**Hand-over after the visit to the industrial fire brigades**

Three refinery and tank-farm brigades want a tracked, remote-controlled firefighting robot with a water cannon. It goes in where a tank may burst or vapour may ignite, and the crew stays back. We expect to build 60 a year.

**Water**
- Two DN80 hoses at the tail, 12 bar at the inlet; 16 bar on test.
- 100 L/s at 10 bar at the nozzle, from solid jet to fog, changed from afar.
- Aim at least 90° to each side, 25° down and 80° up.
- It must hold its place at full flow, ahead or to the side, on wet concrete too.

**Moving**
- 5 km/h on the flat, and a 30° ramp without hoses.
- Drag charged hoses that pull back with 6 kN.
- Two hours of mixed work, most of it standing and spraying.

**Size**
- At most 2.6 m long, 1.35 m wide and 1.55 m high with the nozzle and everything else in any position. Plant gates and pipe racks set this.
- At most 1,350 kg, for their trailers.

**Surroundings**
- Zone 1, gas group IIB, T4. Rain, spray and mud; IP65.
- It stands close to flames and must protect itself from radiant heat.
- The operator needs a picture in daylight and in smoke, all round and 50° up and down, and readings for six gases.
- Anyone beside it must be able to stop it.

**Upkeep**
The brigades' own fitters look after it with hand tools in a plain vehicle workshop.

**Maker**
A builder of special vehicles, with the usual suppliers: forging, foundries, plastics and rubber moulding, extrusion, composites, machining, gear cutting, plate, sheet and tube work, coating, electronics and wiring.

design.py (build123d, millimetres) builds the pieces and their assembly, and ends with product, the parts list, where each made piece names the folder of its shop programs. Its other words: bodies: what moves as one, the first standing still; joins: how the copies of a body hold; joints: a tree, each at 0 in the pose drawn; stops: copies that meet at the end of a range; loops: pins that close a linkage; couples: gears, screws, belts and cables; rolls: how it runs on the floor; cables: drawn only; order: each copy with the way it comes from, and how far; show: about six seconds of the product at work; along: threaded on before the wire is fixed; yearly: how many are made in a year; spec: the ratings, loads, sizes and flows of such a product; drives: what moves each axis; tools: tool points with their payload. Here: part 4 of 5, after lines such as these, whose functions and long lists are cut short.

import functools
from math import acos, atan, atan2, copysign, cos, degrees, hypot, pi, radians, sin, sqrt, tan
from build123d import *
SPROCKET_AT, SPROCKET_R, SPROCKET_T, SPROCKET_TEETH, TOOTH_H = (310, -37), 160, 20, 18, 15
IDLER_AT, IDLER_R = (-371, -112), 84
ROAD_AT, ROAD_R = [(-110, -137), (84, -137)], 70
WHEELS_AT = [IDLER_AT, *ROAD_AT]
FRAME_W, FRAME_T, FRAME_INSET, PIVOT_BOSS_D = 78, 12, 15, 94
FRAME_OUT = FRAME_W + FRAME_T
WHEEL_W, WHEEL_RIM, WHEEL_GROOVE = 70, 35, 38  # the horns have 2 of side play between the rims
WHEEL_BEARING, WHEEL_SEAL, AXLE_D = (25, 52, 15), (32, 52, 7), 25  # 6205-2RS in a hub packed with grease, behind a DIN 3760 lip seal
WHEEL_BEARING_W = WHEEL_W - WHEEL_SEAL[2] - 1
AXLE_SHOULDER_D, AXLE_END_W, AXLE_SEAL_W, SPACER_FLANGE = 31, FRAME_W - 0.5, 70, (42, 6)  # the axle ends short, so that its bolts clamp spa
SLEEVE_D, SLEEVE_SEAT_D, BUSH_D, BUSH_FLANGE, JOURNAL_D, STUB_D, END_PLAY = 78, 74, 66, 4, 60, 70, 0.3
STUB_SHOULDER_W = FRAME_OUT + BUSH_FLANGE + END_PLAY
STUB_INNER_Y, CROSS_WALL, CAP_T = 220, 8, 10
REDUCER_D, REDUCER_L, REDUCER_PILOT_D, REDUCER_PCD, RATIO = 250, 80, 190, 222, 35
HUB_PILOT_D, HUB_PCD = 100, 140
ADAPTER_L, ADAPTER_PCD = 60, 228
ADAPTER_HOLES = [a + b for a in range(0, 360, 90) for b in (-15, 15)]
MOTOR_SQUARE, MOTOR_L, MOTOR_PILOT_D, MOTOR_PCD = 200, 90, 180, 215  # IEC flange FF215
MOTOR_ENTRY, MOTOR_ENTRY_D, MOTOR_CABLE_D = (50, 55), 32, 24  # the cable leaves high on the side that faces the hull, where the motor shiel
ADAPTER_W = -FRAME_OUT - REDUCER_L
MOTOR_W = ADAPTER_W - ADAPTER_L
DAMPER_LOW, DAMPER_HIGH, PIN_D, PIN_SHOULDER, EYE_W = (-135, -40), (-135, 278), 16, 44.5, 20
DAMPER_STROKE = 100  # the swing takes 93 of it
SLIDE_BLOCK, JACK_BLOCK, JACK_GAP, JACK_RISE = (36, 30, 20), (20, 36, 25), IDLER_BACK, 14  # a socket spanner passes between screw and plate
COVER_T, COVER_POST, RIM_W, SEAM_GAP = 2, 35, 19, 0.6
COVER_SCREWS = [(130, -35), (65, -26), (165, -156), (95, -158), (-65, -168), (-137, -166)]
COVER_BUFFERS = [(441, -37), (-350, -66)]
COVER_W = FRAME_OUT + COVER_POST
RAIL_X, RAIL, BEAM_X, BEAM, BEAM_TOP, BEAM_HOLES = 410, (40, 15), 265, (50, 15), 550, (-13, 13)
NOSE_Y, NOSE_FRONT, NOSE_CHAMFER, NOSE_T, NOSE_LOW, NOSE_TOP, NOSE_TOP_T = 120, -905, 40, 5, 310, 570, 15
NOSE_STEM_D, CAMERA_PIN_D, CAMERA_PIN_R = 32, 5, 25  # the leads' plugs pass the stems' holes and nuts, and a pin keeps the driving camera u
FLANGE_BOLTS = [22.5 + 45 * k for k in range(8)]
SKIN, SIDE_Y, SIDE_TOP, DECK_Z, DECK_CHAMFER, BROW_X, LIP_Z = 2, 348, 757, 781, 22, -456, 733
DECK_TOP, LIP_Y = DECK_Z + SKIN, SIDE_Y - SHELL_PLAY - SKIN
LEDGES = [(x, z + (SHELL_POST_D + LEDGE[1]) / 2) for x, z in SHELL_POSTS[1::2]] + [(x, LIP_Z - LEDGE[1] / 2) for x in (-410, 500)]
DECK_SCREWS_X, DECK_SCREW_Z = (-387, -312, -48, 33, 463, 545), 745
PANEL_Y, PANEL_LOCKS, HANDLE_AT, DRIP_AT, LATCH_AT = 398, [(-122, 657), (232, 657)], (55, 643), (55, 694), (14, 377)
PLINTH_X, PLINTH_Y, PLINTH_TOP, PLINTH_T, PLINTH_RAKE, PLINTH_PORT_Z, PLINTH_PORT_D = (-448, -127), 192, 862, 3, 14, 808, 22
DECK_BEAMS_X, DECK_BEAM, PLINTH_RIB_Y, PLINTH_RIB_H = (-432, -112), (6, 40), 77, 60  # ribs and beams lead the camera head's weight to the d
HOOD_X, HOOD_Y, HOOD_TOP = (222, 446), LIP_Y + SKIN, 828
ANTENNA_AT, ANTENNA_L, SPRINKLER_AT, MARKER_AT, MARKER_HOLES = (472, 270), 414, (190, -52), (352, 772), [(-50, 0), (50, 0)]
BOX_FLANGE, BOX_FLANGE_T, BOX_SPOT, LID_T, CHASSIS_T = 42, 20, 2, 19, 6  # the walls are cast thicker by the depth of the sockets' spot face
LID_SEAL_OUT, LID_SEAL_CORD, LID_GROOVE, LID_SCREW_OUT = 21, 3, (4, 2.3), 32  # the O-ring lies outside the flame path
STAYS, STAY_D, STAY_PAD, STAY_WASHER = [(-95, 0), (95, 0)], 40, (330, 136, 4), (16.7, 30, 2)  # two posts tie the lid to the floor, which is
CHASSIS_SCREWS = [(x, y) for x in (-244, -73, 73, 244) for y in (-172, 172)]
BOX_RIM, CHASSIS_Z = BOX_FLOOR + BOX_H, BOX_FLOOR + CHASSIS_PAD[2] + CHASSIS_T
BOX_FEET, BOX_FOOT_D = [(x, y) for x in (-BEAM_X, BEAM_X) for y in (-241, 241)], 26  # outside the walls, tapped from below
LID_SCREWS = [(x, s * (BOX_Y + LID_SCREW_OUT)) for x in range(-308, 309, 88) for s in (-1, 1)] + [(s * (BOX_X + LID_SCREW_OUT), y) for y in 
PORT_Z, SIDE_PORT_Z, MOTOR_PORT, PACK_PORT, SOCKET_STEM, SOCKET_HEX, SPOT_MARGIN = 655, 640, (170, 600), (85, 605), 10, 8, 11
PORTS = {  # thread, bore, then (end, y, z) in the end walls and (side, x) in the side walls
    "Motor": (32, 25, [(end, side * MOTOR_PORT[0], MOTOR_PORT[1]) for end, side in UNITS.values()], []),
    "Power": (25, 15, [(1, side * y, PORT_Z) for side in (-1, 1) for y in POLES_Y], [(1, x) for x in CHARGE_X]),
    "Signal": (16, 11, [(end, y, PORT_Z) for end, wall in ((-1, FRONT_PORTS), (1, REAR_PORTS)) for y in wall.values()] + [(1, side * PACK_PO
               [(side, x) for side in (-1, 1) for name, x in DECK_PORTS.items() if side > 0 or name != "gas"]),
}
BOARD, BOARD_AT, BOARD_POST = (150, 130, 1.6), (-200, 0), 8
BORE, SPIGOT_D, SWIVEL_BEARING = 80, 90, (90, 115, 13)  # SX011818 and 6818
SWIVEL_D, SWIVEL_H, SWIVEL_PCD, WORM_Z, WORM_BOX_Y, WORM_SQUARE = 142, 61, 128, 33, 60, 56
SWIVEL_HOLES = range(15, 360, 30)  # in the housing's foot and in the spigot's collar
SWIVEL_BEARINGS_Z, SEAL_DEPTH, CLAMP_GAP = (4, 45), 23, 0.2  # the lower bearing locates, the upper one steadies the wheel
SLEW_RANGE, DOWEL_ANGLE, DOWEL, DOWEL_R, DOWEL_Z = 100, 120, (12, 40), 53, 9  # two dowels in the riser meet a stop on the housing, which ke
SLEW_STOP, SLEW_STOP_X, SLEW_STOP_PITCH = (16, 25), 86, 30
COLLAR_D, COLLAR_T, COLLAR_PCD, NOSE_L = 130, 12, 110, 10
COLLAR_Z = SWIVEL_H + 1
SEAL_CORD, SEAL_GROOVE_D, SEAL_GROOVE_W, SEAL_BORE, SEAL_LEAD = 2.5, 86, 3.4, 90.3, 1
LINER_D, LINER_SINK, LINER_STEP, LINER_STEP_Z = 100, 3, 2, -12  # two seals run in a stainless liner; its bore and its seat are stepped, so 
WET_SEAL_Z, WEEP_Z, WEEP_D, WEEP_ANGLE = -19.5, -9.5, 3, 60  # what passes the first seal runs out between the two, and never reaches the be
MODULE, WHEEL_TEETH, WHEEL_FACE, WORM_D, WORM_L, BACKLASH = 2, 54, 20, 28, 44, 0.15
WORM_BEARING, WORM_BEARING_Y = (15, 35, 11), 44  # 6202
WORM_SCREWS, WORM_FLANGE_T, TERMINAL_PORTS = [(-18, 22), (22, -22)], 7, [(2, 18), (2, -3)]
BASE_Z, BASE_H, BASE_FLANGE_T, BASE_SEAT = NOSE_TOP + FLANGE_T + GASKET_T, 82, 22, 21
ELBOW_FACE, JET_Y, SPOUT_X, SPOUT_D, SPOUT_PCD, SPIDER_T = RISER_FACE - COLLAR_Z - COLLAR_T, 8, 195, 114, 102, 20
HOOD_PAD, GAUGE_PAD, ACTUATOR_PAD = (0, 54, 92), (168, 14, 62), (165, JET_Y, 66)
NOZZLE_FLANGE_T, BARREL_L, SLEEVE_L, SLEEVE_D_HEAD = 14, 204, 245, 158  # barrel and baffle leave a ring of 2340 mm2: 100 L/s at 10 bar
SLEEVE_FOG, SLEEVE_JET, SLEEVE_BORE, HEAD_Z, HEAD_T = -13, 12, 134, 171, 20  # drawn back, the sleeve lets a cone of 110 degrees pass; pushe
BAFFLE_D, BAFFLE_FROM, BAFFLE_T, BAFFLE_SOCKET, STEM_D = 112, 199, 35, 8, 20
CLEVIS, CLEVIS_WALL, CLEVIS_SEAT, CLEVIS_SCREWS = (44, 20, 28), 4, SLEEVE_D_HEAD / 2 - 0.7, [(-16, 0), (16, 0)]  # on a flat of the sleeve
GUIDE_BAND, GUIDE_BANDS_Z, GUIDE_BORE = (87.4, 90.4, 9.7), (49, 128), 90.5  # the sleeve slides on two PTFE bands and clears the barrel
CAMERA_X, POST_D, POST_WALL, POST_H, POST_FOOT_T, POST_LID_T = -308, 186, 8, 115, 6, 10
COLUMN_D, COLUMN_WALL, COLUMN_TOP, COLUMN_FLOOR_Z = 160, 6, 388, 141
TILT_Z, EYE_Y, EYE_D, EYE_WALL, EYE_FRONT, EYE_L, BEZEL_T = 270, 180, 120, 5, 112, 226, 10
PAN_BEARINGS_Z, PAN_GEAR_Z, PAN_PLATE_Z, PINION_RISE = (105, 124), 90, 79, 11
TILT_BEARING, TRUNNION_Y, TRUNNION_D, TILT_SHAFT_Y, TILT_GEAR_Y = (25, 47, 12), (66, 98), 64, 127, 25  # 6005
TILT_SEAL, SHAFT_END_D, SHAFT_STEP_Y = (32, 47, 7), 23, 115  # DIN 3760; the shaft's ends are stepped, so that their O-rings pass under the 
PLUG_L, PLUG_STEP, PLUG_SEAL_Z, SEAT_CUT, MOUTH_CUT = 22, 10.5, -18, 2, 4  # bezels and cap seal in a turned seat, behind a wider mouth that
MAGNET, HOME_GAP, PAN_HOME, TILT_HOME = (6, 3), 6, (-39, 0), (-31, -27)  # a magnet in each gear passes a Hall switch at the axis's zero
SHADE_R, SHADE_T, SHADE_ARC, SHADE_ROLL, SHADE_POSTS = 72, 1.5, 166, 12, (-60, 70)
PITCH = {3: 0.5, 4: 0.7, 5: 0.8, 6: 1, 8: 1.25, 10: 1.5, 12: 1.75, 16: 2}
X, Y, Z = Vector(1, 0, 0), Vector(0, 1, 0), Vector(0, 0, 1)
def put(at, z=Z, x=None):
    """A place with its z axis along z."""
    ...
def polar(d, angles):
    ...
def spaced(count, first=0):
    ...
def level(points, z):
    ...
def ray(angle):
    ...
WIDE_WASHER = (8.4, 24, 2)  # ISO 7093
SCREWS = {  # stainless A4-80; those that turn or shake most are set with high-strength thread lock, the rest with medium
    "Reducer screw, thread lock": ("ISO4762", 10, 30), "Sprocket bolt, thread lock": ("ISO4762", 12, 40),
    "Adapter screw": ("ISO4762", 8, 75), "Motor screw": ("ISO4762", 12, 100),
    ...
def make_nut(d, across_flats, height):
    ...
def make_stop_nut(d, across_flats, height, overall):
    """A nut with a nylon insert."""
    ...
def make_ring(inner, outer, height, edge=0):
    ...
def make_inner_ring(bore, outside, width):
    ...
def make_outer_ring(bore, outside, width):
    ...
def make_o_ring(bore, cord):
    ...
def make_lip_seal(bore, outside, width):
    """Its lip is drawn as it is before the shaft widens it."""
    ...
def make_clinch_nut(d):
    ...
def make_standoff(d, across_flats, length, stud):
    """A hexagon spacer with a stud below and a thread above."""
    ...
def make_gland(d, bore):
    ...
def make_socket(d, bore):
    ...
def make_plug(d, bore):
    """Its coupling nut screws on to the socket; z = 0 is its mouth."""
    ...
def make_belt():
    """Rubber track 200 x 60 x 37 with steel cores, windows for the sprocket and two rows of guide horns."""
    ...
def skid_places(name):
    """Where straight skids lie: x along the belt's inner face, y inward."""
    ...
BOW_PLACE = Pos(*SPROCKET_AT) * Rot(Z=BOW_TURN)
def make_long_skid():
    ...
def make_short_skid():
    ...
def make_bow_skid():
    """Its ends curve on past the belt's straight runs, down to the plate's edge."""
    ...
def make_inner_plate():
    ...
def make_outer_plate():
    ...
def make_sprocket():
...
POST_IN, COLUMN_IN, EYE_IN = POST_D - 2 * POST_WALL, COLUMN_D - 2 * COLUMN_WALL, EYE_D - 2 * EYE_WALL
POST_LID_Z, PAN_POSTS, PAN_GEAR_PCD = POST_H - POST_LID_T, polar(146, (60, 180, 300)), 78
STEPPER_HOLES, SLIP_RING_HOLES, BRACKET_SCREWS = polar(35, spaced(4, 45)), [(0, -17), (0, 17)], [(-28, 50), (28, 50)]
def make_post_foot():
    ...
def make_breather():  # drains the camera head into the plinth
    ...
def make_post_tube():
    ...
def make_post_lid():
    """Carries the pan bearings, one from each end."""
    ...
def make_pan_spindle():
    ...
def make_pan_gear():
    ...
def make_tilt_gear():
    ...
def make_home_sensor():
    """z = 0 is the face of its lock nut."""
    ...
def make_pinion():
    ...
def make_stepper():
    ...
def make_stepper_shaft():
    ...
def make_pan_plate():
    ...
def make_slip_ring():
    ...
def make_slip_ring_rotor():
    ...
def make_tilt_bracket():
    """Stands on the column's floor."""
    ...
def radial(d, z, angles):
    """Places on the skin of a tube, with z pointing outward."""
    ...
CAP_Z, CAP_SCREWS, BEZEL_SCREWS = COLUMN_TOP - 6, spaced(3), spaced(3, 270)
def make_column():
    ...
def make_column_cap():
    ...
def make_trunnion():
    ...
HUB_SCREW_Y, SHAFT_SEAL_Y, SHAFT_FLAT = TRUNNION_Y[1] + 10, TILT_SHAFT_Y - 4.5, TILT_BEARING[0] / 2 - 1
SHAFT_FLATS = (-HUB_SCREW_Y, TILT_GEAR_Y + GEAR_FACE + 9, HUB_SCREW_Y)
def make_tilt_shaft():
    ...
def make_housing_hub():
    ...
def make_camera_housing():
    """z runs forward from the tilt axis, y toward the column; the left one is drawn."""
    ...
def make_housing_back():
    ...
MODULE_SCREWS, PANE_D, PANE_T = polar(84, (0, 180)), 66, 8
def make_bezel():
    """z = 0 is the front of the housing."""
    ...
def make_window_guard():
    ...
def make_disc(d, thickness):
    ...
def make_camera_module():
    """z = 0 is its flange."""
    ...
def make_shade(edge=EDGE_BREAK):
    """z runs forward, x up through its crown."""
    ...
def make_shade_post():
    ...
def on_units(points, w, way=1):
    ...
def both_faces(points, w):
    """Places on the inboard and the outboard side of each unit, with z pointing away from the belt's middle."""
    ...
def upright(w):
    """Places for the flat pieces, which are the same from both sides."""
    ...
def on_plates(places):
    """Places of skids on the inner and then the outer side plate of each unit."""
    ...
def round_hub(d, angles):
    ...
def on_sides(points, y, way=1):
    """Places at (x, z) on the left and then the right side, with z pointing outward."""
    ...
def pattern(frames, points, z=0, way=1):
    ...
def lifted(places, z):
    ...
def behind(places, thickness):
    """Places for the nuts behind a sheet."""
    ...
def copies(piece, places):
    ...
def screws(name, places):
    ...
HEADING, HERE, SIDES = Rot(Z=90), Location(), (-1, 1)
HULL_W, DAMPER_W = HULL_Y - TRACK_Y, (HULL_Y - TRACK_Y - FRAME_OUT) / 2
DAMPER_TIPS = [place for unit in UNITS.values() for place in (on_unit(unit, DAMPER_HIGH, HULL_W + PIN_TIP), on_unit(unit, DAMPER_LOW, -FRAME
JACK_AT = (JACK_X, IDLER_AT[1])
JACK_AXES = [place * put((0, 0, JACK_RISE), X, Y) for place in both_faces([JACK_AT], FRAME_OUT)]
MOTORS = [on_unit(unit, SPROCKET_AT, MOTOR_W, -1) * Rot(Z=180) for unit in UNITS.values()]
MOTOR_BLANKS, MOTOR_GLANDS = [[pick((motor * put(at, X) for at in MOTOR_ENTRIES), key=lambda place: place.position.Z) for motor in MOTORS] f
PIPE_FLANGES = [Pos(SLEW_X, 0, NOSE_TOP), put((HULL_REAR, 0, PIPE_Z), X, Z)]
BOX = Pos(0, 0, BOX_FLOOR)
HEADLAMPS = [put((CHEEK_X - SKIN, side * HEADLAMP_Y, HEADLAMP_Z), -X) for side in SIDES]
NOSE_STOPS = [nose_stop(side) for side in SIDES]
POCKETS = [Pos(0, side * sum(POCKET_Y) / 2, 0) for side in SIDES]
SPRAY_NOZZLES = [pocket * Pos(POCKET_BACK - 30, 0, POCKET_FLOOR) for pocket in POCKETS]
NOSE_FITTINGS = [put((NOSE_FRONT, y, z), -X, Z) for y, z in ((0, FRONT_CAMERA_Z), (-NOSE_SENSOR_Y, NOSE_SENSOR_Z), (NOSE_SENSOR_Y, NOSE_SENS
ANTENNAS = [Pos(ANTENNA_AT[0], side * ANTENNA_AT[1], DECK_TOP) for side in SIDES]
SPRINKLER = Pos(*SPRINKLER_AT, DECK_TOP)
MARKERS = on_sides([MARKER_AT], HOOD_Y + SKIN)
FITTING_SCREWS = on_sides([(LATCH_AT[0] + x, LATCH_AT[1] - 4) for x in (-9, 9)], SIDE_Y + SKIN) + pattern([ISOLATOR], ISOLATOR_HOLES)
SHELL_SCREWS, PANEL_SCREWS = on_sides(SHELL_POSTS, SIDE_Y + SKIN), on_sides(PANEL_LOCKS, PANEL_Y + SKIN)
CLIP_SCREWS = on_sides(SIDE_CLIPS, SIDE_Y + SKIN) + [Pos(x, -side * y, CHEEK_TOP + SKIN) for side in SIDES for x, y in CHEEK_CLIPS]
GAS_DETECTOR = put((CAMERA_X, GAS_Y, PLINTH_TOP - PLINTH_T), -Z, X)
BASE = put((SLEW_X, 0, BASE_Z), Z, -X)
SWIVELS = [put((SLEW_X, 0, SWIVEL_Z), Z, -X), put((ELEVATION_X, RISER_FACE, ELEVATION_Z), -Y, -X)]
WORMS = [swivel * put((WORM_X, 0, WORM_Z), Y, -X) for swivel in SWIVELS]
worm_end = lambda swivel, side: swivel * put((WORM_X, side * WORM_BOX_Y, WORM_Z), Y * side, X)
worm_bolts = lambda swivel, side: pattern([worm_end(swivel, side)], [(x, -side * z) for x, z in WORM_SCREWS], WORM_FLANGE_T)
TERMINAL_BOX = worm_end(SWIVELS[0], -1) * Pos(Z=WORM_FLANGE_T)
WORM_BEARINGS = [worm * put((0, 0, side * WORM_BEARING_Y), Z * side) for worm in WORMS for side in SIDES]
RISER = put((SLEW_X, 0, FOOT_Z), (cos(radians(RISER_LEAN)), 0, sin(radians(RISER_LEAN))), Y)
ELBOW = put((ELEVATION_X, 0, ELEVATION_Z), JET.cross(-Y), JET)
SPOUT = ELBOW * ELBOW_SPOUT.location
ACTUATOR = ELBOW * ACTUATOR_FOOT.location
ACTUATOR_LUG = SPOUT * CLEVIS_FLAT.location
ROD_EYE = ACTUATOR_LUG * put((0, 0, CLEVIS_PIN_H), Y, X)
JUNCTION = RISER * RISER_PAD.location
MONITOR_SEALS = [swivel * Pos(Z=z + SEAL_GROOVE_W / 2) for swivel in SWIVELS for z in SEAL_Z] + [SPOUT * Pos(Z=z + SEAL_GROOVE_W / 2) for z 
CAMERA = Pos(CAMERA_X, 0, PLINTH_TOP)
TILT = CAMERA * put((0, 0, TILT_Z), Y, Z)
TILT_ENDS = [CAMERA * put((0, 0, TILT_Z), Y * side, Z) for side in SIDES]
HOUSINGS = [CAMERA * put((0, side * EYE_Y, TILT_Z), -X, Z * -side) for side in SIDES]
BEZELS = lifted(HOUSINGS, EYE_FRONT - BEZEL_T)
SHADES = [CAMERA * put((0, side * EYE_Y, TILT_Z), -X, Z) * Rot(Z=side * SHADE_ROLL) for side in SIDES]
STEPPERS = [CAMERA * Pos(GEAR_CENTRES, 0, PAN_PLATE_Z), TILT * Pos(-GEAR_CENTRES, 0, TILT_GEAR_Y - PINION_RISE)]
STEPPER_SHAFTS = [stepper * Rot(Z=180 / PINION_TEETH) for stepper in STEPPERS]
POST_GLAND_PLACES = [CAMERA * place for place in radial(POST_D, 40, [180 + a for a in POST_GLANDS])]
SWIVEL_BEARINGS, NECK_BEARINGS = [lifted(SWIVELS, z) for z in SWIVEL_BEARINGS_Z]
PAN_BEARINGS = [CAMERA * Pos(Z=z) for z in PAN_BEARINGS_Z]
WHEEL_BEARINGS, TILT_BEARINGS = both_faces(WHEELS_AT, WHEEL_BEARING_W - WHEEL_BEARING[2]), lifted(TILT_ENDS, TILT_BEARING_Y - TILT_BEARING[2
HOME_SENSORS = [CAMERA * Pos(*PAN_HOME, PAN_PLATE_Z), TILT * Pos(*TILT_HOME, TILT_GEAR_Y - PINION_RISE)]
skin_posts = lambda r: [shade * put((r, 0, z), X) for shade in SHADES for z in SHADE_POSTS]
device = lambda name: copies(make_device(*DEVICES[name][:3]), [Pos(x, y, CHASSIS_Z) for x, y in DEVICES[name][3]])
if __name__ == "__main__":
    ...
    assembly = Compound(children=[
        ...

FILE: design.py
        HEADING * NOSE_FITTINGS[0] * make_front_camera(),  # Front camera-1
        *copies(make_obstacle_sensor(), NOSE_FITTINGS[1:]),  # Obstacle sensor
        *copies(make_nut(NOSE_STEM_D, 41, 7), behind(NOSE_FITTINGS, NOSE_T)),  # Nose lock nut
        *copies(make_gland(16, 10), NOSE_GLANDS + POST_GLAND_PLACES),  # Small gland

        *copies(make_belt(), upright(0)),  # Track belt
        *copies(make_inner_plate(), upright(-FRAME_W - FRAME_T / 2)),  # Inner plate
        *copies(make_outer_plate(), upright(FRAME_W + FRAME_T / 2)),  # Outer plate
        *copies(make_bow_skid(), on_plates([BOW_PLACE])),  # Bow skid
        *copies(make_long_skid(), on_plates(skid_places("Long skid"))),  # Long skid
        *copies(make_short_skid(), on_plates(skid_places("Short skid"))),  # Short skid
        *copies(make_pivot_sleeve(), on_units([(0, 0)], 0)),  # Pivot sleeve

        *copies(make_grease_nipple(), [place * put((-SLEEVE_D / 2, 0, 0), -X) for place in on_units([(0, 0)], 0)]),  # Grease nipple
        *copies(make_pivot_bush(), both_faces([(0, 0)], FRAME_OUT)),  # Pivot bush
        *copies(make_pivot_cap(), on_units([(0, 0)], STUB_SHOULDER_W)),  # Pivot cap
        *screws("Pivot bolt, thread lock", on_units([(0, 0)], STUB_SHOULDER_W + CAP_T)),  # Pivot bolt, thread lock
        *copies(make_reducer_housing(), on_units([SPROCKET_AT], -FRAME_OUT)),  # Reducer housing
        *copies(make_reducer_hub(), on_units([SPROCKET_AT], -FRAME_OUT)),  # Reducer hub
        *copies(make_reducer_sun(), on_units([SPROCKET_AT], -FRAME_OUT)),  # Reducer sun
        *screws("Reducer screw, thread lock", on_units(round_hub(REDUCER_PCD, spaced(6, 30)), -FRAME_W)),  # Reducer screw, thread lock
        *copies(make_motor_adapter(), on_units([SPROCKET_AT], ADAPTER_W, -1)),  # Motor adapter
        *screws("Adapter screw", on_units(round_hub(ADAPTER_PCD, ADAPTER_HOLES), MOTOR_W, -1)),  # Adapter screw
        *copies(make_track_motor(), MOTORS),  # Track motor
        *copies(make_track_rotor(), on_units([SPROCKET_AT], MOTOR_W, -1)),  # Track rotor
        *screws("Motor screw", pattern(MOTORS, polar(MOTOR_PCD, spaced(4, 45)), MOTOR_L - 13)),  # Motor screw
        *copies(make_gland(MOTOR_ENTRY_D, MOTOR_CABLE_D), MOTOR_GLANDS),  # Motor gland
        *copies(make_blanking_plug(), MOTOR_BLANKS),  # Blanking plug
        *copies(make_sprocket(), on_units([SPROCKET_AT], 0)),  # Sprocket
        *screws("Sprocket bolt, thread lock", on_units(round_hub(HUB_PCD, spaced(6)), SPROCKET_T / 2)),  # Sprocket bolt, thread lock
        *copies(make_idler(), on_units([IDLER_AT], 0)),  # Idler
        *copies(make_road_wheel(), on_units(ROAD_AT, 0)),  # Road wheel
        *copies(make_wheel_axle(), on_units(WHEELS_AT, 0)),  # Wheel axle
        *copies(make_inner_ring(*WHEEL_BEARING), WHEEL_BEARINGS),  # Wheel bearing inner
        *copies(make_outer_ring(*WHEEL_BEARING), WHEEL_BEARINGS),  # Wheel bearing outer
        *copies(make_lip_seal(*WHEEL_SEAL), both_faces(WHEELS_AT, WHEEL_W - WHEEL_SEAL[2])),  # Wheel seal
        *copies(make_axle_spacer(), both_faces(WHEELS_AT, WHEEL_BEARING_W)),  # Axle spacer
        *copies(make_o_ring(AXLE_D - 3.5, 2), both_faces(WHEELS_AT, AXLE_SEAL_W)),  # Axle seal
        *screws("Axle bolt, thread lock", both_faces(ROAD_AT, FRAME_OUT)),  # Axle bolt, thread lock
        *copies(make_slide_block(), both_faces([IDLER_AT], FRAME_OUT)),  # Slide block
        *screws("Idler bolt", both_faces([IDLER_AT], FRAME_OUT + SLIDE_BLOCK[2])),  # Idler bolt
        *copies(make_jack_block(), both_faces([JACK_AT], FRAME_OUT)),  # Jack block
        *screws("Jack screw", lifted(JACK_AXES, SCREWS["Jack screw"][2] - JACK_GAP - JACK_BLOCK[0] / 2)),  # Jack screw
        *copies(make_nut(10, 16, 8.4), lifted(JACK_AXES, JACK_BLOCK[0] / 2)),  # Jack nut
        *copies(make_damper_body(), [put(place.position, Y, -Z) for place in on_units([DAMPER_HIGH], DAMPER_W)]),  # Damper body
        *copies(make_damper_rod(), [put(place.position, Y, Z) for place in on_units([DAMPER_LOW], DAMPER_W)]),  # Damper rod
        *copies(make_ring(*WIDE_WASHER), DAMPER_TIPS),  # Damper washer
        *screws("Damper bolt, thread lock", lifted(DAMPER_TIPS, WIDE_WASHER[2])),  # Damper bolt, thread lock
        *copies(make_standoff(6, 10, COVER_POST, 8), on_units(COVER_SCREWS, FRAME_OUT)),  # Cover standoff
        *copies(make_cover_buffer(), on_units(COVER_BUFFERS, FRAME_OUT)),  # Cover buffer
        *copies(make_track_cover(), upright(COVER_W + COVER_T / 2)),  # Track cover
        *copies(make_cover_rim(), upright(COVER_W - RIM_W / 2)),  # Cover rim
        *screws("Cover screw", on_units(COVER_SCREWS, COVER_W + COVER_T)),  # Cover screw

        HEADING * BOX * make_control_box(),  # Control box-1
        *copies(make_socket(*PORTS["Motor"][:2]), SOCKETS["Motor"]),  # Motor socket
        *copies(make_plug(*PORTS["Motor"][:2]), lifted(SOCKETS["Motor"], SOCKET_HEX)),  # Motor plug
        *copies(make_socket(*PORTS["Power"][:2]), SOCKETS["Power"]),  # Power socket
        *copies(make_plug(*PORTS["Power"][:2]), lifted(SOCKETS["Power"], SOCKET_HEX)),  # Power plug
        *copies(make_socket(*PORTS["Signal"][:2]), SOCKETS["Signal"]),  # Signal socket
        *copies(make_plug(*PORTS["Signal"][:2]), lifted(SOCKETS["Signal"], SOCKET_HEX)),  # Signal plug
        HEADING * Pos(Z=CHASSIS_Z - CHASSIS_T) * make_chassis_plate(),  # Chassis plate-1
        *screws("Chassis screw", pattern([HERE], CHASSIS_SCREWS, CHASSIS_Z)),  # Chassis screw
        *screws("Box screw", pattern([HERE], BOX_FEET, BEAM_TOP - BEAM[1], -1)),  # Box screw
        *device("Track driver"),  # Track driver
        *device("Contactor"),  # Contactor
        *device("Main fuse"),  # Main fuse
        *device("Track fuses"),  # Track fuses
        *device("Branch fuses"),  # Branch fuses
        *device("Safety relay"),  # Safety relay
        *device("Control fuses"),  # Control fuses
        *device("Minus busbar"),  # Minus busbar
        *device("Converter"),  # Converter
        *device("Controller"),  # Controller
        *device("Radio"),  # Radio
        *screws("Device screw", pattern([HERE], DEVICE_SCREWS, CHASSIS_Z + 5)),  # Device screw
        *copies(make_standoff(3, 5.5, BOARD_POST, 5), pattern([HERE], BOARD_POSTS, CHASSIS_Z)),  # Board standoff
        HEADING * Pos(*BOARD_AT, CHASSIS_Z + BOARD_POST) * make_output_board(),  # Output board-1
        *screws("Board screw", pattern([HERE], BOARD_POSTS, CHASSIS_Z + BOARD_POST + BOARD[2])),  # Board screw
        HEADING * Pos(Z=BOX_RIM - LID_GROOVE[1] / 2) * make_lid_seal(),  # Lid seal-1
        HEADING * Pos(Z=BOX_RIM) * make_box_lid(),  # Box lid-1
        *screws("Lid screw", pattern([HERE], LID_SCREWS, BOX_RIM + LID_T)),  # Lid screw
        *copies(make_ring(*STAY_WASHER), pattern([HERE], STAYS, BOX_RIM + LID_T)),  # Stay washer
        *screws("Stay bolt", pattern([HERE], STAYS, BOX_RIM + LID_T + STAY_WASHER[2])),  # Stay bolt

        HEADING * make_left_side(),  # Left side-1
        HEADING * make_right_side(),  # Right side-1
        HEADING * make_left_cheek(),  # Left cheek-1
        HEADING * make_right_cheek(),  # Right cheek-1
        *copies(make_spray_pocket(), POCKETS),  # Spray pocket
        HEADING * make_glacis(),  # Glacis-1
        HEADING * make_tail(),  # Tail-1
        *copies(make_panel_post(), on_sides(PANEL_LOCKS, SIDE_Y + SKIN)),  # Panel post
        *copies(make_ledge(), on_sides(LEDGES, SIDE_Y, -1)),  # Ledge
        *copies(make_ring(*WIDE_WASHER), SHELL_SCREWS + PANEL_SCREWS),  # Shell washer
        *screws("Shell screw, thread lock", lifted(SHELL_SCREWS, WIDE_WASHER[2])),  # Shell screw, thread lock
        *screws("Clip screw", CLIP_SCREWS),  # Clip screw
        *copies(make_stop_nut(5, 8, 4.7, 6.2), behind(CLIP_SCREWS, SKIN)),  # Clip nut
        *copies(make_headlamp(), HEADLAMPS),  # Headlamp
        *copies(make_headlamp_lens(), HEADLAMPS),  # Headlamp lens
        *copies(make_spray_nozzle(), SPRAY_NOZZLES),  # Spray nozzle
        *copies(make_stop_button(), [TAIL_FITTINGS[0], *NOSE_STOPS]),  # Emergency stop button
        *copies(make_rear_lamp(), TAIL_FITTINGS[1:3]),  # Rear lamp
        HEADING * ISOLATOR * make_isolator(),  # Isolator-1
        HEADING * TAIL_FITTINGS[3] * make_charging_socket(),  # Charging socket-1
        *copies(make_nut(22, 28, 5), behind([*HEADLAMPS, *TAIL_FITTINGS, SPRINKLER, *NOSE_STOPS], SKIN)),  # Large lock nut
        *copies(make_nut(16, 21, 5), behind([*SPRAY_NOZZLES, *ANTENNAS], SKIN)),  # Small lock nut
        HEADING * make_deck(),  # Deck-1
        HEADING * make_brow(),  # Brow-1
        *copies(make_deck_beam(), [put((x, 0, 0), X, Y) for x in DECK_BEAMS_X]),  # Deck beam
        *copies(make_clinch_nut(5), on_sides([(x, DECK_SCREW_Z) for x in DECK_SCREWS_X], LIP_Y, -1) + behind(pattern(MARKERS, MARKER_HOLES), SKIN)),  # Clinch nut
        *screws("Deck screw, thread lock", on_sides([(x, DECK_SCREW_Z) for x in DECK_SCREWS_X], SIDE_Y + SKIN)),  # Deck screw, thread lock
        HEADING * make_plinth(),  # Plinth-1
        *copies(make_plinth_rib(), [put((0, side * PLINTH_RIB_Y, 0), -Y, X) for side in SIDES]),  # Plinth rib
        HEADING * put((PLINTH_X[0] - PLINTH_T, 0, PLINTH_PORT_Z), -X) * make_grommet(PLINTH_PORT_D, PLINTH_T),  # Grommet-1
        HEADING * make_hood(),  # Hood-1
        *copies(make_hood_end(), [put((x, 0, 0), X, Y) for x in (HOOD_X[0] - SKIN, HOOD_X[1])]),  # Hood end
        *copies(make_antenna(), ANTENNAS),  # Antenna
        HEADING * SPRINKLER * make_sprinkler(),  # Sprinkler-1
        *copies(make_marker_lamp(), MARKERS),  # Marker lamp
        *screws("Marker screw", pattern(MARKERS, MARKER_HOLES, 3)),  # Marker screw
        HEADING * GAS_DETECTOR * make_device(86, 70, 50, 3),  # Gas detector-1
        *screws("Detector screw", pattern([GAS_DETECTOR], [(-50, 0), (50, 0)], 5)),  # Detector screw
        HEADING * make_left_panel(),  # Left panel-1
        HEADING * make_right_panel(),  # Right panel-1
        *copies(make_drip_rail(), on_sides([DRIP_AT], PANEL_Y + SKIN)),  # Drip rail
        *copies(make_flush_pull(), on_sides([HANDLE_AT], PANEL_Y + SKIN)),  # Flush pull
        *screws("Panel screw, thread lock", lifted(PANEL_SCREWS, WIDE_WASHER[2])),  # Panel screw, thread lock
        *copies(make_panel_rest(), [put((LATCH_AT[0], side * (SIDE_Y + SKIN), LATCH_AT[1]), Y * side, X * -side) for side in SIDES]),  # Panel rest
        *screws("Fitting screw", lifted(FITTING_SCREWS, 3)),  # Fitting screw
        *copies(make_stop_nut(4, 7, 3.2, 5), behind(FITTING_SCREWS, SKIN)),  # Fitting nut

        HEADING * BASE * make_monitor_base(),  # Monitor base-1
        *screws("Base screw", pattern([BASE], polar(SWIVEL_PCD, SWIVEL_HOLES), BASE_SEAT, -1)),  # Base screw
        HEADING * SWIVELS[0] * make_slew_housing(),  # Slew housing-1
        HEADING * SWIVELS[1] * make_elevation_housing(),  # Elevation housing-1
        *copies(make_grease_nipple(), [swivel * put((WORM_FRONT, 0, WORM_Z), X) for swivel in SWIVELS]),  # Worm nipple
        HEADING * SWIVELS[0] * Pos(Z=SWIVEL_H) * make_slew_stop(),  # Slew stop-1
        *screws("Stop screw, thread lock", pattern(SWIVELS[:1], SLEW_STOP_SCREWS, SWIVEL_H + SLEW_STOP[1])),  # Stop screw, thread lock
        *copies(make_dowel(), [RISER * place for place in DOWELS]),  # Stop dowel
        *copies(make_spigot(), SWIVELS),  # Spigot
        *screws("Collar screw, thread lock", pattern(SWIVELS, polar(COLLAR_PCD, SWIVEL_HOLES), COLLAR_Z + 6.5, -1)),  # Collar screw, thread lock
        *copies(make_o_ring(SEAL_GROOVE_D - 0.5, SEAL_CORD), MONITOR_SEALS),  # Water seal
        *copies(make_o_ring(SEAL_GROOVE_D - LINER_STEP - 0.5, SEAL_CORD), lifted(SWIVELS, WET_SEAL_Z + SEAL_GROOVE_W / 2)),  # Swivel seal
        *copies(make_seal_liner(), SWIVELS),  # Seal liner
        *copies(make_o_ring(LINER_D - 4.5, SEAL_CORD), lifted(SWIVELS, WET_SEAL_Z + SEAL_GROOVE_W / 2)),  # Liner seal
        *copies(make_inner_ring(*SWIVEL_BEARING), SWIVEL_BEARINGS),  # Swivel bearing inner
        *copies(make_outer_ring(*SWIVEL_BEARING), SWIVEL_BEARINGS),  # Swivel bearing outer
        *copies(make_inner_ring(*SWIVEL_BEARING), NECK_BEARINGS),  # Neck bearing inner
        *copies(make_outer_ring(*SWIVEL_BEARING), NECK_BEARINGS),  # Neck bearing outer
        *copies(make_key(), SWIVELS),  # Wheel key
        *copies(make_worm_wheel(), lifted(SWIVELS, WORM_Z)),  # Worm wheel
        *copies(make_circlip(), lifted(SWIVELS, SWIVEL_BEARINGS_Z[0] - CIRCLIP_T) + [SPOUT * Pos(Z=z) for z in HEAD_CLIPS]),  # Circlip
        *copies(make_wiper(), lifted(SWIVELS, SWIVEL_H)),  # Swivel wiper
        *copies(make_worm(), WORMS),  # Worm
        *copies(make_inner_ring(*WORM_BEARING), WORM_BEARINGS),  # Worm bearing inner
        *copies(make_outer_ring(*WORM_BEARING), WORM_BEARINGS),  # Worm bearing outer
        *copies(make_worm_cap(), [worm_end(swivel, -1) for swivel in SWIVELS]),  # Worm cap
        HEADING * TERMINAL_BOX * make_terminal_box(),  # Terminal box-1
        *screws("Terminal screw", pattern([TERMINAL_BOX], WORM_SCREWS, 4)),  # Terminal screw
        HEADING * worm_end(SWIVELS[0], 1) * make_slew_motor(),  # Slew motor-1
        HEADING * worm_end(SWIVELS[1], 1) * make_elevation_motor(),  # Elevation motor-1
        HEADING * WORMS[0] * Pos(Z=WORM_BOX_Y) * make_worm_motor_shaft(),  # Slew motor shaft-1
        HEADING * WORMS[1] * Pos(Z=WORM_BOX_Y) * make_worm_motor_shaft(),  # Elevation motor shaft-1
        *screws("Worm bolt", worm_bolts(SWIVELS[0], 1)),  # Worm bolt
        *screws("Worm screw", worm_bolts(SWIVELS[1], -1) + worm_bolts(SWIVELS[1], 1)),  # Worm screw
        HEADING * RISER * make_riser(),  # Riser-1
        *screws("Riser screw", pattern(SWIVELS[1:], polar(SWIVEL_PCD, RISER_SCREWS), -11, -1)),  # Riser screw
        HEADING * JUNCTION * make_junction_box(),  # Junction box-1
        HEADING * ELBOW * make_elbow(),  # Elbow-1
        HEADING * SPOUT * Pos(Z=-NOSE_L - SPIDER_T) * make_spider(),  # Spider-1
        HEADING * SPOUT * Pos(Z=-NOSE_L) * make_stem(),  # Stem-1
        *screws("Stem bolt, thread lock", behind([SPOUT], NOSE_L + SPIDER_T)),  # Stem bolt, thread lock
        HEADING * SPOUT * make_nozzle_body(),  # Nozzle body-1
        *screws("Nozzle screw", pattern([SPOUT], polar(SPOUT_PCD, spaced(6)), NOZZLE_FLANGE_T)),  # Nozzle screw
        *copies(make_guide_band(), [SPOUT * Pos(Z=z) for z in GUIDE_BANDS_Z]),  # Guide band
        HEADING * SPOUT * make_pattern_sleeve(),  # Pattern sleeve-1
        HEADING * SPOUT * Pos(Z=HEAD_Z) * make_nozzle_head(),  # Nozzle head-1
        HEADING * SPOUT * Pos(Z=HEAD_Z + HEAD_SEAL_Z + SEAL_GROOVE_W / 2) * make_o_ring(SLEEVE_BORE - 4.5, SEAL_CORD),  # Sleeve seal-1
        HEADING * SPOUT * Pos(Z=BAFFLE_FROM) * make_baffle(),  # Baffle-1
        *screws("Baffle screw, thread lock", lifted([SPOUT], BAFFLE_FROM + BAFFLE_T)),  # Baffle screw, thread lock
        HEADING * ACTUATOR * make_actuator_case(),  # Actuator case-1
        HEADING * ROD_EYE * make_actuator_rod(),  # Actuator rod-1
        HEADING * ACTUATOR_LUG * make_clevis(),  # Clevis-1
        HEADING * ROD_EYE * make_clevis_pin(),  # Clevis pin-1
        HEADING * ROD_EYE * Pos(Z=CLEVIS_CLIP_Z) * make_clevis_clip(),  # Clevis clip-1
        HEADING * ELBOW * Pos(GAUGE_PAD) * make_gauge(),  # Pressure gauge-1
        HEADING * ELBOW * Pos(HOOD_PAD) * make_sight_hood(),  # Sight hood-1
        *screws("Monitor screw", pattern([JUNCTION], [(-20, 0), (20, 0)], 4) + pattern([ELBOW * Pos(HOOD_PAD)], [(-18, 0), (18, 0)], 3) + pattern([ACTUATOR], [(-10, 0), (10, 0)], -4, -1)),  # Monitor screw
        *screws("Lug screw, thread lock", pattern([ACTUATOR_LUG], CLEVIS_SCREWS, CLEVIS_WALL)),  # Lug screw, thread lock

        HEADING * CAMERA * make_post_foot(),  # Post foot-1
        HEADING * CAMERA * Rot(X=180) * make_breather(),  # Breather-1
        HEADING * CAMERA * make_post_tube(),  # Post tube-1
        HEADING * CAMERA * make_post_lid(),  # Post lid-1
        *screws("Camera screw", pattern([CAMERA], polar(POST_D - POST_WALL, spaced(4, 45)), -PLINTH_T, -1)),  # Camera screw
        *copies(make_inner_ring(*SWIVEL_BEARING), PAN_BEARINGS),  # Pan bearing inner
        *copies(make_outer_ring(*SWIVEL_BEARING), PAN_BEARINGS),  # Pan bearing outer
        HEADING * CAMERA * make_pan_spindle(),  # Pan spindle-1
        HEADING * CAMERA * Pos(Z=PAN_GEAR_Z) * make_pan_gear(),  # Pan gear-1
        *screws("Pan gear screw", pattern([CAMERA], polar(PAN_GEAR_PCD, spaced(4, 45)), PAN_GEAR_Z, -1)),  # Pan gear screw
        *copies(make_standoff(5, 8, 20, 6), pattern([CAMERA], PAN_POSTS, POST_LID_Z - 3, -1)),  # Pan standoff
        HEADING * CAMERA * Pos(Z=PAN_PLATE_Z) * make_pan_plate(),  # Pan plate-1
        HEADING * CAMERA * Pos(Z=PAN_PLATE_Z) * make_slip_ring(),  # Slip ring-1
        HEADING * CAMERA * Pos(Z=PAN_PLATE_Z) * make_slip_ring_rotor(),  # Slip ring rotor-1
        HEADING * CAMERA * Pos(Z=COLUMN_FLOOR_Z + 10) * make_tilt_bracket(),  # Tilt bracket-1
        *screws("Head screw, thread lock", pattern([CAMERA], PAN_POSTS, PAN_PLATE_Z, -1) + pattern([CAMERA], BRACKET_SCREWS, COLUMN_FLOOR_Z + 13)),  # Head screw, thread lock
        *copies(make_stepper(), STEPPERS),  # Stepper
        *copies(make_stepper_shaft(), STEPPER_SHAFTS),  # Stepper shaft
        *screws("Stepper screw", pattern(STEPPERS, STEPPER_HOLES, 3) + pattern([CAMERA], SLIP_RING_HOLES, PAN_PLATE_Z + 8)),  # Stepper screw
        *copies(make_pinion(), lifted(STEPPER_SHAFTS, PINION_RISE)),  # Pinion
        *screws("Pinion set screw", [shaft * put((8.5, 0, PINION_RISE - 3.5), X) for shaft in STEPPER_SHAFTS]),  # Pinion set screw
        HEADING * CAMERA * make_column(),  # Column-1
        HEADING * CAMERA * Pos(Z=CAP_Z) * make_column_cap(),  # Column cap-1
        HEADING * CAMERA * Pos(Z=CAP_Z + PLUG_SEAL_Z + SEAL_GROOVE_W / 2) * make_o_ring(COLUMN_IN + SEAT_CUT - 4.5, SEAL_CORD),  # Cap seal-1
        *copies(make_trunnion(), TILT_ENDS),  # Trunnion
        *copies(make_inner_ring(*TILT_BEARING), TILT_BEARINGS),  # Tilt bearing inner
        *copies(make_outer_ring(*TILT_BEARING), TILT_BEARINGS),  # Tilt bearing outer
        *copies(make_lip_seal(*TILT_SEAL), lifted(TILT_ENDS, TRUNNION_Y[1] - TILT_SEAL[2])),  # Tilt seal
        *copies(make_home_sensor(), HOME_SENSORS),  # Home sensor
        *copies(make_disc(*MAGNET), lifted(HOME_SENSORS, PINION_RISE)),  # Home magnet
        HEADING * TILT * make_tilt_shaft(),  # Tilt shaft-1
        *copies(make_o_ring(SHAFT_END_D - 3.5, 2), lifted(TILT_ENDS, SHAFT_SEAL_Y)),  # Shaft seal
        HEADING * TILT * Pos(Z=TILT_GEAR_Y) * make_tilt_gear(),  # Tilt gear-1
        *screws("Hub set screw", [TILT * put((SHAFT_FLAT + 8, 0, z), X) for z in SHAFT_FLATS]),  # Hub set screw
        *copies(make_housing_hub(), TILT_ENDS),  # Housing hub
        *copies(make_camera_housing(), HOUSINGS),  # Camera housing

        *copies(make_housing_back(), lifted(BEZELS, -EYE_L - 3)),  # Housing back
        *copies(make_bezel(), BEZELS),  # Bezel
        *copies(make_o_ring(EYE_IN + SEAT_CUT - 4.5, SEAL_CORD), lifted(BEZELS, PLUG_SEAL_Z + SEAL_GROOVE_W / 2)),  # Bezel seal
        *screws("Bezel screw", [bezel * place for bezel in BEZELS for place in radial(EYE_D, -7, BEZEL_SCREWS)] + [CAMERA * place for place in radial(COLUMN_D, CAP_Z - 7, CAP_SCREWS)]),  # Bezel screw
        HEADING * BEZELS[0] * Pos(Z=4 - PANE_T) * make_disc(PANE_D, PANE_T),  # Camera window-1
        HEADING * BEZELS[1] * Pos(Z=4 - PANE_T) * make_disc(PANE_D, PANE_T),  # Thermal window-1
        HEADING * BEZELS[1] * Pos(Z=6) * make_window_guard(),  # Window guard-1
        HEADING * BEZELS[0] * Pos(Z=-PLUG_L) * make_camera_module(),  # Zoom camera-1
        HEADING * BEZELS[1] * Pos(Z=-PLUG_L) * make_camera_module(),  # Thermal camera-1
        *screws("Module screw", pattern(BEZELS, MODULE_SCREWS, -PLUG_L - 4, -1)),  # Module screw
        *copies(make_shade_post(), skin_posts(EYE_D / 2)),  # Shade post
        *copies(make_shade(), SHADES),  # Sun shade
        *screws("Shade screw, thread lock", skin_posts(SHADE_R + SHADE_T)),  # Shade screw, thread lock
    ])


# ---------------------------------------------------------------- product

RED, BLACK, GREY, STEEL = "#dc2f42 paint", "#1f2226 paint", "#3a4046 paint", "polished stainless steel"
S235, S355, DC01, INOX, ALUMINIUM, CASTING, BRONZE = "mild steel S235", "structural steel S355", "steel DC01", "stainless steel 304", "aluminium 6061-T6", "aluminium A356", "phosphor bronze"
MADE = {
    (S235, BLACK): ["Hull floor", "Rear floor", "Hull side", "Sill", "Shell post", "Battery tray", "Battery rail", "Nose wall", "Nose top", "Nose floor", "Nose hatch", "Nose web", "Jack block", "Sight hood", "Slew stop"],
    (S235, GREY): ["Tow plate"],
    (S235, "zinc steel"): ["Cross beam", "Pivot cap", "Slide block"],
    (S235, RED): ["Panel post", "Ledge", "Deck beam"],
    (S355, BLACK): ["Stub axle", "Cross tube", "Stop arm", "Stop pin", "Damper pin", "Inner plate", "Outer plate", "Pivot sleeve", "Bow skid", "Long skid", "Short skid"],
    ("steel C45", BLACK): ["Idler", "Road wheel"],
    ("wear steel 450 HB", BLACK): ["Sprocket"],
    ("stainless steel 420", "stainless steel"): ["Wheel axle", "Worm"],
    (BRONZE, "bronze"): ["Pivot bush"],
    (DC01, RED): ["Track cover", "Cover rim", "Left side", "Right side", "Left cheek", "Right cheek", "Spray pocket", "Tail", "Deck", "Brow", "Plinth", "Plinth rib", "Hood", "Hood end"],
    (DC01, GREY): ["Glacis", "Left panel", "Right panel", "Drip rail"],
    (ALUMINIUM, "aluminium"): ["Motor adapter", "Chassis plate"],
    (ALUMINIUM, RED): ["Monitor base", "Elevation housing"],
    (ALUMINIUM, BLACK): ["Slew housing", "Worm cap"],
    (ALUMINIUM, "dark grey anodised aluminium"): ["Nozzle body", "Nozzle head", "Pattern sleeve", "Baffle"],
    (CASTING, RED): ["Riser", "Elbow"],
    (CASTING, GREY): ["Control box"],
    (ALUMINIUM, GREY): ["Box lid"],
    (INOX, RED): ["Spigot"],
    ("stainless steel 316", "stainless steel"): ["Seal liner"],
    (INOX, "stainless steel"): ["Main pipe", "Pipe flange", "Branch boss", "Axle spacer", "Spider", "Stem", "Clevis", "Pan spindle", "Pan plate", "Tilt bracket", "Tilt shaft", "Window guard"],
    (INOX, STEEL): ["Post foot", "Post tube", "Post lid", "Column", "Column cap", "Trunnion", "Housing hub", "Camera housing", "Housing back", "Bezel", "Sun shade", "Shade post"],
    ("brass C360", "brass"): ["Pan gear", "Tilt gear"],
    ("steel C45", "blackened steel"): ["Pinion"],
    ("FR4", "green"): ["Output board"],
}
FOLDERS = {"Sun shade": "shade"}


def threads(d, places, length, male=False, pitch=None):
    """Threads along z from the places."""
    return [{"male": male, "d": d, "pitch": pitch or PITCH[d], "from": list(at), "to": [at[0], at[1], at[2] + length]} for at in places]


def stem(d, length=16):
    return threads(d, [(0, 0, 0)], -length, True, 1.5)


def bought(name, finish, material, grams, threads=None):
    return {"bought": name, "finish": finish, "material": material, "grams": grams, **({"threads": threads} if threads else {})}


def standoff_threads(d, length, stud):
    return threads(d, [(0, 0, 0)], -stud, True) + threads(d, [(0, 0, length)], -min(2.2 * d, length - 2))


EX_D, EX_E, EX_M = "Ex db IIB T4, IP67", "Ex eb IIB T4, IP67", "Ex mb IIB T4, IP67"  # IEC 60079: flameproof, increased safety, encapsulated
REDUCER = f"planetary wheel reducer {RATIO}:1, 900 N m, hub on tapered rollers behind a cassette seal"
TRACK_MOTOR = "flameproof brushless motor 48 V 3 kW, 9.5 N m to 3000 rpm, 3500 rpm at most, 18 N m peak, with encoder and 16 N m spring brake with hand release"
DAMPER = f"self-centring spring damper, 318 mm eye to eye, {DAMPER_STROKE} mm stroke, 3 kN"
SLEW_MOTOR = f"flameproof gear motor 24 V 75 W 110 rpm, 6.5 N m at 4.5 A, 12 N m peak, with absolute encoder and suppression, {EX_D}"
ELEVATION_MOTOR = f"flameproof gear motor 24 V 50 W 74 rpm, 6.5 N m at 3 A, 12 N m peak, with absolute encoder and suppression, {EX_D}"
PATTERN_ACTUATOR = f"flameproof linear actuator 24 V 12 W 600 N, 25 mm stroke, with potentiometer and limit switches, {EX_D}"
STEPPER = "geared stepper 42 mm 24 V 8 W, planetary 50:1, 3 N m, with encoder and RS-485 driver"
SLIP_RING = "capsule slip ring 22 mm, 12 ways, 2 A and Ethernet"
HEADLAMP = "flameproof LED headlamp 24 V 20 W"
CONTACTS = {"Motor": ("3 contacts of 125 A and 8 for signals", 85), "Power": ("one contact of 250 A", 70), "Signal": ("up to 12 contacts of 10 A, or coaxial", 35)}  # and grams of each half
THIN_BEARING = ("stainless ball bearing 6818-2RS, 90 x 115 x 13", "stainless steel", 110, 170)
BEARINGS = {  # name, material, grams of the inner and the outer half
    "Swivel": ("stainless crossed roller bearing SX011818, 90 x 115 x 13", "stainless steel", 110, 170), "Neck": THIN_BEARING, "Pan": THIN_BEARING,
    "Tilt": ("stainless ball bearing 6005-2RS, 25 x 47 x 12", "stainless steel", 30, 50),
}
BOUGHT = {
    **{name: {"bought": f"{standard} M{d}x{length}", "finish": "stainless steel"} for name, (standard, d, length) in SCREWS.items()},
    **{f"{use} bearing {ring}": {"bought": f"BEARING {size}"} for use, size in (("Wheel", 6205), ("Worm", 6202)) for ring in ("inner", "outer")},  # both of the sealed form, 2RS
    **{f"{use} bearing {ring}": bought(name, "stainless steel", material, grams) for use, (name, material, *halves) in BEARINGS.items() for ring, grams in zip(("inner", "outer"), halves)},
    **{name: bought("shaft seal DIN 3760 AS {} x {} x {} with dust lip".format(*size), "black rubber", "rubber NBR", 12) for name, size in (("Wheel seal", WHEEL_SEAL), ("Tilt seal", TILT_SEAL))},
    "Stop dowel": {"bought": "ISO2338 {}x{}".format(*DOWEL), "finish": "stainless steel"},
    "Home magnet": {"bought": "MAGNET {}x{}".format(*MAGNET)},
    "Guide band": {**bought("PTFE guide strip 9.7 x 1.5, cut to length", "#6b5a3a plastic", "PTFE", 9), "flexible": True},
    "Jack nut": {"bought": "ISO4032 M10"},
    "Inlet nut": {"bought": "ISO7040 M10"},
    "Fitting nut": {"bought": "ISO10511 M4"},
    "Clip nut": {"bought": "ISO7040 M5"},
    "Clinch nut": {"bought": "CLINCH M5"},
    "Clevis clip": {"bought": f"DIN6799 {CLEVIS_CLIP[0]}", "finish": "stainless steel"},
    "Clevis pin": bought("clevis pin 5 x 23 with head and groove", "stainless steel", "stainless steel", 4),
    "Water seal": {"bought": f"ORING {SEAL_GROOVE_D - 0.5}x{SEAL_CORD}", "material": "rubber NBR"},  # NBR bears both water and the worms' grease
    "Swivel seal": {"bought": f"ORING {SEAL_GROOVE_D - LINER_STEP - 0.5}x{SEAL_CORD}", "material": "rubber NBR"},
    "Liner seal": {"bought": f"ORING {LINER_D - 4.5}x{SEAL_CORD}", "material": "rubber NBR"},
    "Sleeve seal": {"bought": f"ORING {SLEEVE_BORE - 4.5}x{SEAL_CORD}", "material": "rubber EPDM"},
    "Shaft seal": {"bought": f"ORING {SHAFT_END_D - 3.5}x2", "material": "rubber EPDM"},
    "Axle seal": {"bought": f"ORING {AXLE_D - 3.5}x2", "material": "rubber NBR"},
    "Swivel wiper": bought("V-ring seal VL-130", "black rubber", "rubber NBR", 14),
    "Cap seal": {"bought": f"ORING {COLUMN_IN + SEAT_CUT - 4.5}x{SEAL_CORD}", "material": "rubber EPDM"},
    "Bezel seal": {"bought": f"ORING {EYE_IN + SEAT_CUT - 4.5}x{SEAL_CORD}", "material": "rubber EPDM"},
    **{name: bought("washer ISO 7093 8.4 x 24 x 2", "stainless steel", "stainless steel", 6) for name in ("Damper washer", "Shell washer")},
    "Lid seal": bought("endless O-ring of 3 mm cord, 2240 long", "black rubber", "rubber EPDM", 19),
    "Stay washer": bought("washer 16.7 x 30 x 2 with a bonded lip", "stainless steel", "stainless steel", 7),
    "Wheel key": bought("parallel key DIN 6885 8 x 5 x 22", "stainless steel", "stainless steel", 6),
    "Worm wheel": bought(f"throated worm wheel DIN 3975, module {MODULE}, {WHEEL_TEETH} teeth, for a right-hand single-start worm of {WORM_D}, CuSn12Ni, bored 90 with keyway", "bronze", BRONZE, 620),  # from a gear cutter, who has the worm's hob
    "Circlip": {**bought("circlip DIN 471 90 x 3", "stainless steel", "stainless spring steel 301", 40), "flexible": True},
    "Cover standoff": bought("hexagon standoff M6 x 35", "stainless steel", "stainless steel", 22, standoff_threads(6, COVER_POST, 8)),
    "Cover buffer": bought("rubber buffer 20 x 35 with M6 stud", "black rubber", "rubber CR", 22, threads(6, [(0, 0, 0)], -8, True)),
    **{name: bought("grease nipple DIN 71412 M6", "stainless steel", "stainless steel", 3, threads(6, [(0, 0, 0)], -5.5, True)) for name in ("Grease nipple", "Worm nipple")},
    "Pan standoff": bought("hexagon standoff M5 x 20", "stainless steel", "stainless steel", 8, standoff_threads(5, 20, 6)),
    "Board standoff": bought("hexagon standoff M3 x 8", "stainless steel", "stainless steel", 2, standoff_threads(3, BOARD_POST, 5)),
    "Large lock nut": bought("lock nut M22 x 1.5", "stainless steel", "stainless steel", 12, threads(22, [(0, 0, 0)], 5, pitch=1.5)),
    "Nose lock nut": bought("serrated lock nut M32 x 1.5", "stainless steel", "stainless steel", 36, threads(NOSE_STEM_D, [(0, 0, 0)], 7, pitch=1.5)),
    "Small lock nut": bought("lock nut M16 x 1.5", "stainless steel", "stainless steel", 7, threads(16, [(0, 0, 0)], 5, pitch=1.5)),
    **{f"{kind} {half}": bought(f"keyed flameproof {half} M{d} x 1.5, {contacts}, {EX_D}", "stainless steel", "stainless steel", grams, stem(d, SOCKET_STEM) * male + threads(d + 2, [(0, 0, SOCKET_HEX * male)], 12, male, 1.5))
       for kind, (contacts, grams) in CONTACTS.items() for d in PORTS[kind][:1] for half, male in (("socket", True), ("plug", False))},
    "Small gland": bought("flameproof cable gland M16 x 1.5", "stainless steel", "stainless steel", 35, stem(16, 8)),
    "Grommet": bought("cable grommet 22 x 17", "black rubber", "rubber EPDM", 3),
    "Hull grommet": bought("cable grommet 70 x 65", "black rubber", "rubber EPDM", 12),
    "Motor grommet": bought("cable grommet 100 x 95", "black rubber", "rubber EPDM", 17),
    "Track belt": bought("flame-retardant rubber track belt 200 x 60 x 37 with steel cores", "#2c3035 rubber", "rubber CR", 22000),
    "Reducer housing": bought(REDUCER, GREY, "ductile iron", 24000, threads(10, level(polar(REDUCER_PCD, spaced(6, 30)), 0), -22) + threads(8, level(polar(ADAPTER_PCD, ADAPTER_HOLES), -REDUCER_L), 20)),
    "Reducer hub": bought(REDUCER, BLACK, "steel", 10000, threads(12, level(polar(HUB_PCD, spaced(6)), FRAME_OUT - SPROCKET_T / 2), -24)),
    "Reducer sun": bought(REDUCER, "steel", "steel", 1200),
    "Track motor": bought(TRACK_MOTOR, BLACK, "aluminium", 11000, [{"male": False, "d": MOTOR_ENTRY_D, "pitch": 1.5, "from": list(at), "to": list(at - X * 12)} for at in MOTOR_ENTRIES]),
    "Motor gland": bought("flameproof cable gland M32 x 1.5 with strain clamp", "stainless steel", "stainless steel", 130, stem(MOTOR_ENTRY_D, 8)),
    "Blanking plug": bought("flameproof blanking plug M32 x 1.5", "stainless steel", "stainless steel", 85, stem(MOTOR_ENTRY_D, 8)),
    "Track rotor": bought(TRACK_MOTOR, "steel", "steel", 5000),
    "Damper body": bought(DAMPER, BLACK, "steel", 1400),
    "Damper rod": bought(DAMPER, "chrome", "steel", 400),
    "Battery": bought("flameproof LiFePO4 battery pack 48 V 100 Ah, 200 A and 300 A peak, with BMS, contactor, 250 A fuse, protection and thermistors, IP67", GREY, "steel", 56000),
    "Pipe bend": bought("weld bend DN100 90 degrees, short radius, 114.3 x 3", "stainless steel", INOX, 1330),
    "Flange gasket": bought("full-face EPDM gasket DN100 PN16, 2.4 mm", "black rubber", "rubber EPDM", 80),
    "Inlet breeching": bought("collecting breeching DN100 PN16 with two DN80 couplings, check valves and drain cock", "aluminium", "aluminium", 8500),
    "Cooling valve": bought(f"solenoid valve 24 V 8 W with encapsulated coil, strainer and three outlets, 16 bar, {EX_M}", "stainless steel", "stainless steel", 650, stem(16, 12)),
    "Front camera": bought(f"flameproof driving camera 24 V 4 W with potted lead, {EX_D}", STEEL, "stainless steel", 850, stem(NOSE_STEM_D)),
    "Obstacle sensor": bought(f"encapsulated ultrasonic obstacle sensor 24 V 1 W with potted lead, {EX_M}", GREY, "aluminium", 270, stem(NOSE_STEM_D)),
    "Track driver": bought("brushless motor driver 48 V 80 A, 150 A peak, CAN, with safe torque off and brake output", "aluminium", "aluminium", 1100),
    "Contactor": bought("main contactor 48 V 500 A with precharge and mirror contact, suppressed coil 24 V 4 W", "black plastic", "PBT-GF30 V0", 450),
    "Main fuse": bought("fuse 80 V 400 A in its holder", "black plastic", "PBT-GF30 V0", 160),
    "Track fuses": bought("covered holder with a common feed bar of 500 A and four bolted fuses 58 V 125 A", "black plastic", "PBT-GF30 V0", 380),
    "Branch fuses": bought("covered holder with a common feed bar and two bolted fuses 58 V: 50 A, 20 A", "black plastic", "PBT-GF30 V0", 110),
    "Safety relay": bought("two-channel safety relay 24 V 3 W with cross-fault detection and force-guided contacts of 20 A", "#d8b020 plastic", "PC V0", 260),
    "Control fuses": bought("covered holder with a common feed bar and six blade fuses 32 V: 3 A, 2 A, 1 A, 1 A, 1 A, 1 A", "black plastic", "PBT-GF30 V0", 120),
    "Minus busbar": bought("covered busbar 500 A with eight terminals", "black plastic", "PBT-GF30 V0", 260),
    "Terminal box": bought(f"terminal box with four cable entries, {EX_E}", BLACK, "aluminium", 220),
    "Converter": bought("DC-DC converter 48 V to 24 V 25 A", "aluminium", "aluminium", 650),
    "Controller": bought("vehicle controller 24 V 6 W with CAN, RS-485, network switch and video encoder", BLACK, "aluminium", 550),
    "Radio": bought("radio modem 24 V 5 W with intrinsically safe antenna socket", "aluminium", "aluminium", 180),
    "Isolator": bought("flameproof lockable isolator switch 48 V 10 A for the packs' contactors, flange 69 x 69", "#c0281e paint", "aluminium", 350),
    "Charging socket": bought("flameproof charging socket 58 V 40 A with screw cap", BLACK, "aluminium", 160, stem(22, 24)),
    "Headlamp": bought(HEADLAMP, STEEL, "aluminium", 420, stem(22)),
    "Headlamp lens": bought(HEADLAMP, "#cfe0e4 plastic", "glass", 120),
    "Rear lamp": bought(f"encapsulated LED rear lamp 24 V 10 W, {EX_M}", "#cfe0e4 plastic", "PC", 150, stem(22)),
    "Marker lamp": bought(f"encapsulated LED marker lamp 24 V 1 W, {EX_M}", "#d8d8d0 plastic", "PC", 50),
    "Emergency stop button": bought(f"emergency stop button 22 mm, two break contacts in flameproof blocks with potted leads, {EX_D}", "#c0281e plastic", "PA6", 90, stem(22)),
    "Spray nozzle": bought("cooling spray nozzle M16", "#5a4a42 paint", "stainless steel", 130, stem(16)),
    "Sprinkler": bought("water-curtain sprinkler post M22", BLACK, "aluminium", 620, stem(22)),
    "Antenna": bought("glass-fibre antenna with bulkhead base", "black plastic", "PBT-GF30", 180, stem(16)),
    "Gas detector": bought(f"flameproof six-gas detector 24 V 3 W, {EX_D}", "#d8b020 paint", "aluminium", 650),
    "Flush pull": bought("snap-in flush pull 112 x 44", "black plastic", "PA6", 25),
    "Panel rest": bought("door rest bracket 32 x 24", "stainless steel", "stainless steel", 60),
    "Slew motor": bought(SLEW_MOTOR, GREY, "aluminium", 2700),
    "Slew motor shaft": bought(SLEW_MOTOR, "steel", "steel", 80),
    "Elevation motor": bought(ELEVATION_MOTOR, BLACK, "aluminium", 900),
    "Elevation motor shaft": bought(ELEVATION_MOTOR, "steel", "steel", 80),
    "Junction box": bought(f"junction box with terminals, {EX_E}", BLACK, "aluminium", 450),
    "Actuator case": bought(PATTERN_ACTUATOR, BLACK, "aluminium", 420),
    "Actuator rod": bought(PATTERN_ACTUATOR, BLACK, "stainless steel", 65),
    "Pressure gauge": bought("pressure gauge 40 mm, 25 bar, M10", STEEL, "stainless steel", 90, stem(10, 10)),
    "Stepper": bought(STEPPER, BLACK, "steel", 520, threads(3, level(STEPPER_HOLES, 0), -9)),
    "Stepper shaft": bought(STEPPER, "steel", "steel", 16),
    "Slip ring": bought(SLIP_RING, "black plastic", "PC", 40),
    "Slip ring rotor": bought(SLIP_RING, "black plastic", "PC", 5),
    "Camera window": bought("window 66 x 8, toughened glass", "#1c2a33 plastic", "glass", 70),
    "Thermal window": bought("germanium window 66 x 8, hard carbon coated for 8 to 14 um", "#2b2d33 plastic", "germanium", 146),
    "Home sensor": bought("Hall switch M6 24 V with lock nut", "stainless steel", "stainless steel", 8, threads(6, [(0, 0, 0)], PINION_RISE - HOME_GAP, True)),
    "Breather": bought("flameproof breather drain M16 x 1.5, IP66", "stainless steel", "stainless steel", 30, stem(16, POST_FOOT_T)),
    "Zoom camera": bought("zoom camera block 24 V 5 W", BLACK, "aluminium", 300),
    "Thermal camera": bought("thermal camera core 24 V 3 W", BLACK, "aluminium", 250),
}


def some(name, *numbers):
    return [f"{name}-{n}" for n in numbers]


def lot(name, count, k=0):
    """The k-th lot of count copies."""
    return some(name, *range(k * count + 1, (k + 1) * count + 1))


def headed(vector):
    """A point or direction of the layout, as the robot stands."""
    return list(Vector(vector).rotate(Axis.Z, HEADING.orientation.Z))


def step(names, way=None, travel=None, **more):
    """One step of the assembly; way is where the copies come from, or a list of moves from their place outward."""
    moves = {"path": [headed(move) for move in way]} if isinstance(way, list) else {"from": headed(way), "travel": travel} if way else {}
    return {"put": [names] if isinstance(names, str) else names, **moves, **more}


def group(name, steps, way=None, travel=None, **more):
    return [{"group": name, "steps": steps}, step("@" + name, way, travel, **more)]


def axis(place):
    return Plane(place).z_dir


def each(names, places, travel):
    return [step(name, axis(place), travel) for name, place in zip(names, places)]


def flange_steps(n):
    """The bolts come in from the side, and then go down along the flange's axis."""
    place = PIPE_FLANGES[n]
    return [step(name, [axis(place) * 41, Plane(place).from_local_coords(ray(radians(a)) * 90) - place.position]) for name, a in zip(lot("Flange bolt", 8, n), FLANGE_BOLTS)]


def bolted(way, count, k):
    return [step(lot("Fitting screw", count, k), way, 15), step(lot("Fitting nut", count, k), -way, 10)]


def bearing(use, number):
    return [f"{use} bearing inner-{number}", f"{use} bearing outer-{number}"]


def joint(name, on, place, moves=None, **more):
    return {"name": name, "type": "hinge", "on": on, "moves": moves or name, "at": headed(place.position), "axis": headed(axis(place)), **more}


def joined(how, first, *others):
    return [[other, first, how] for other in others]


bodies, joins, joints, stops, loops, couples, drives = {"hull": []}, [], [], [], [], [], []
track_steps, cover_steps = [], []
TRACK_RPM = 3500 / RATIO
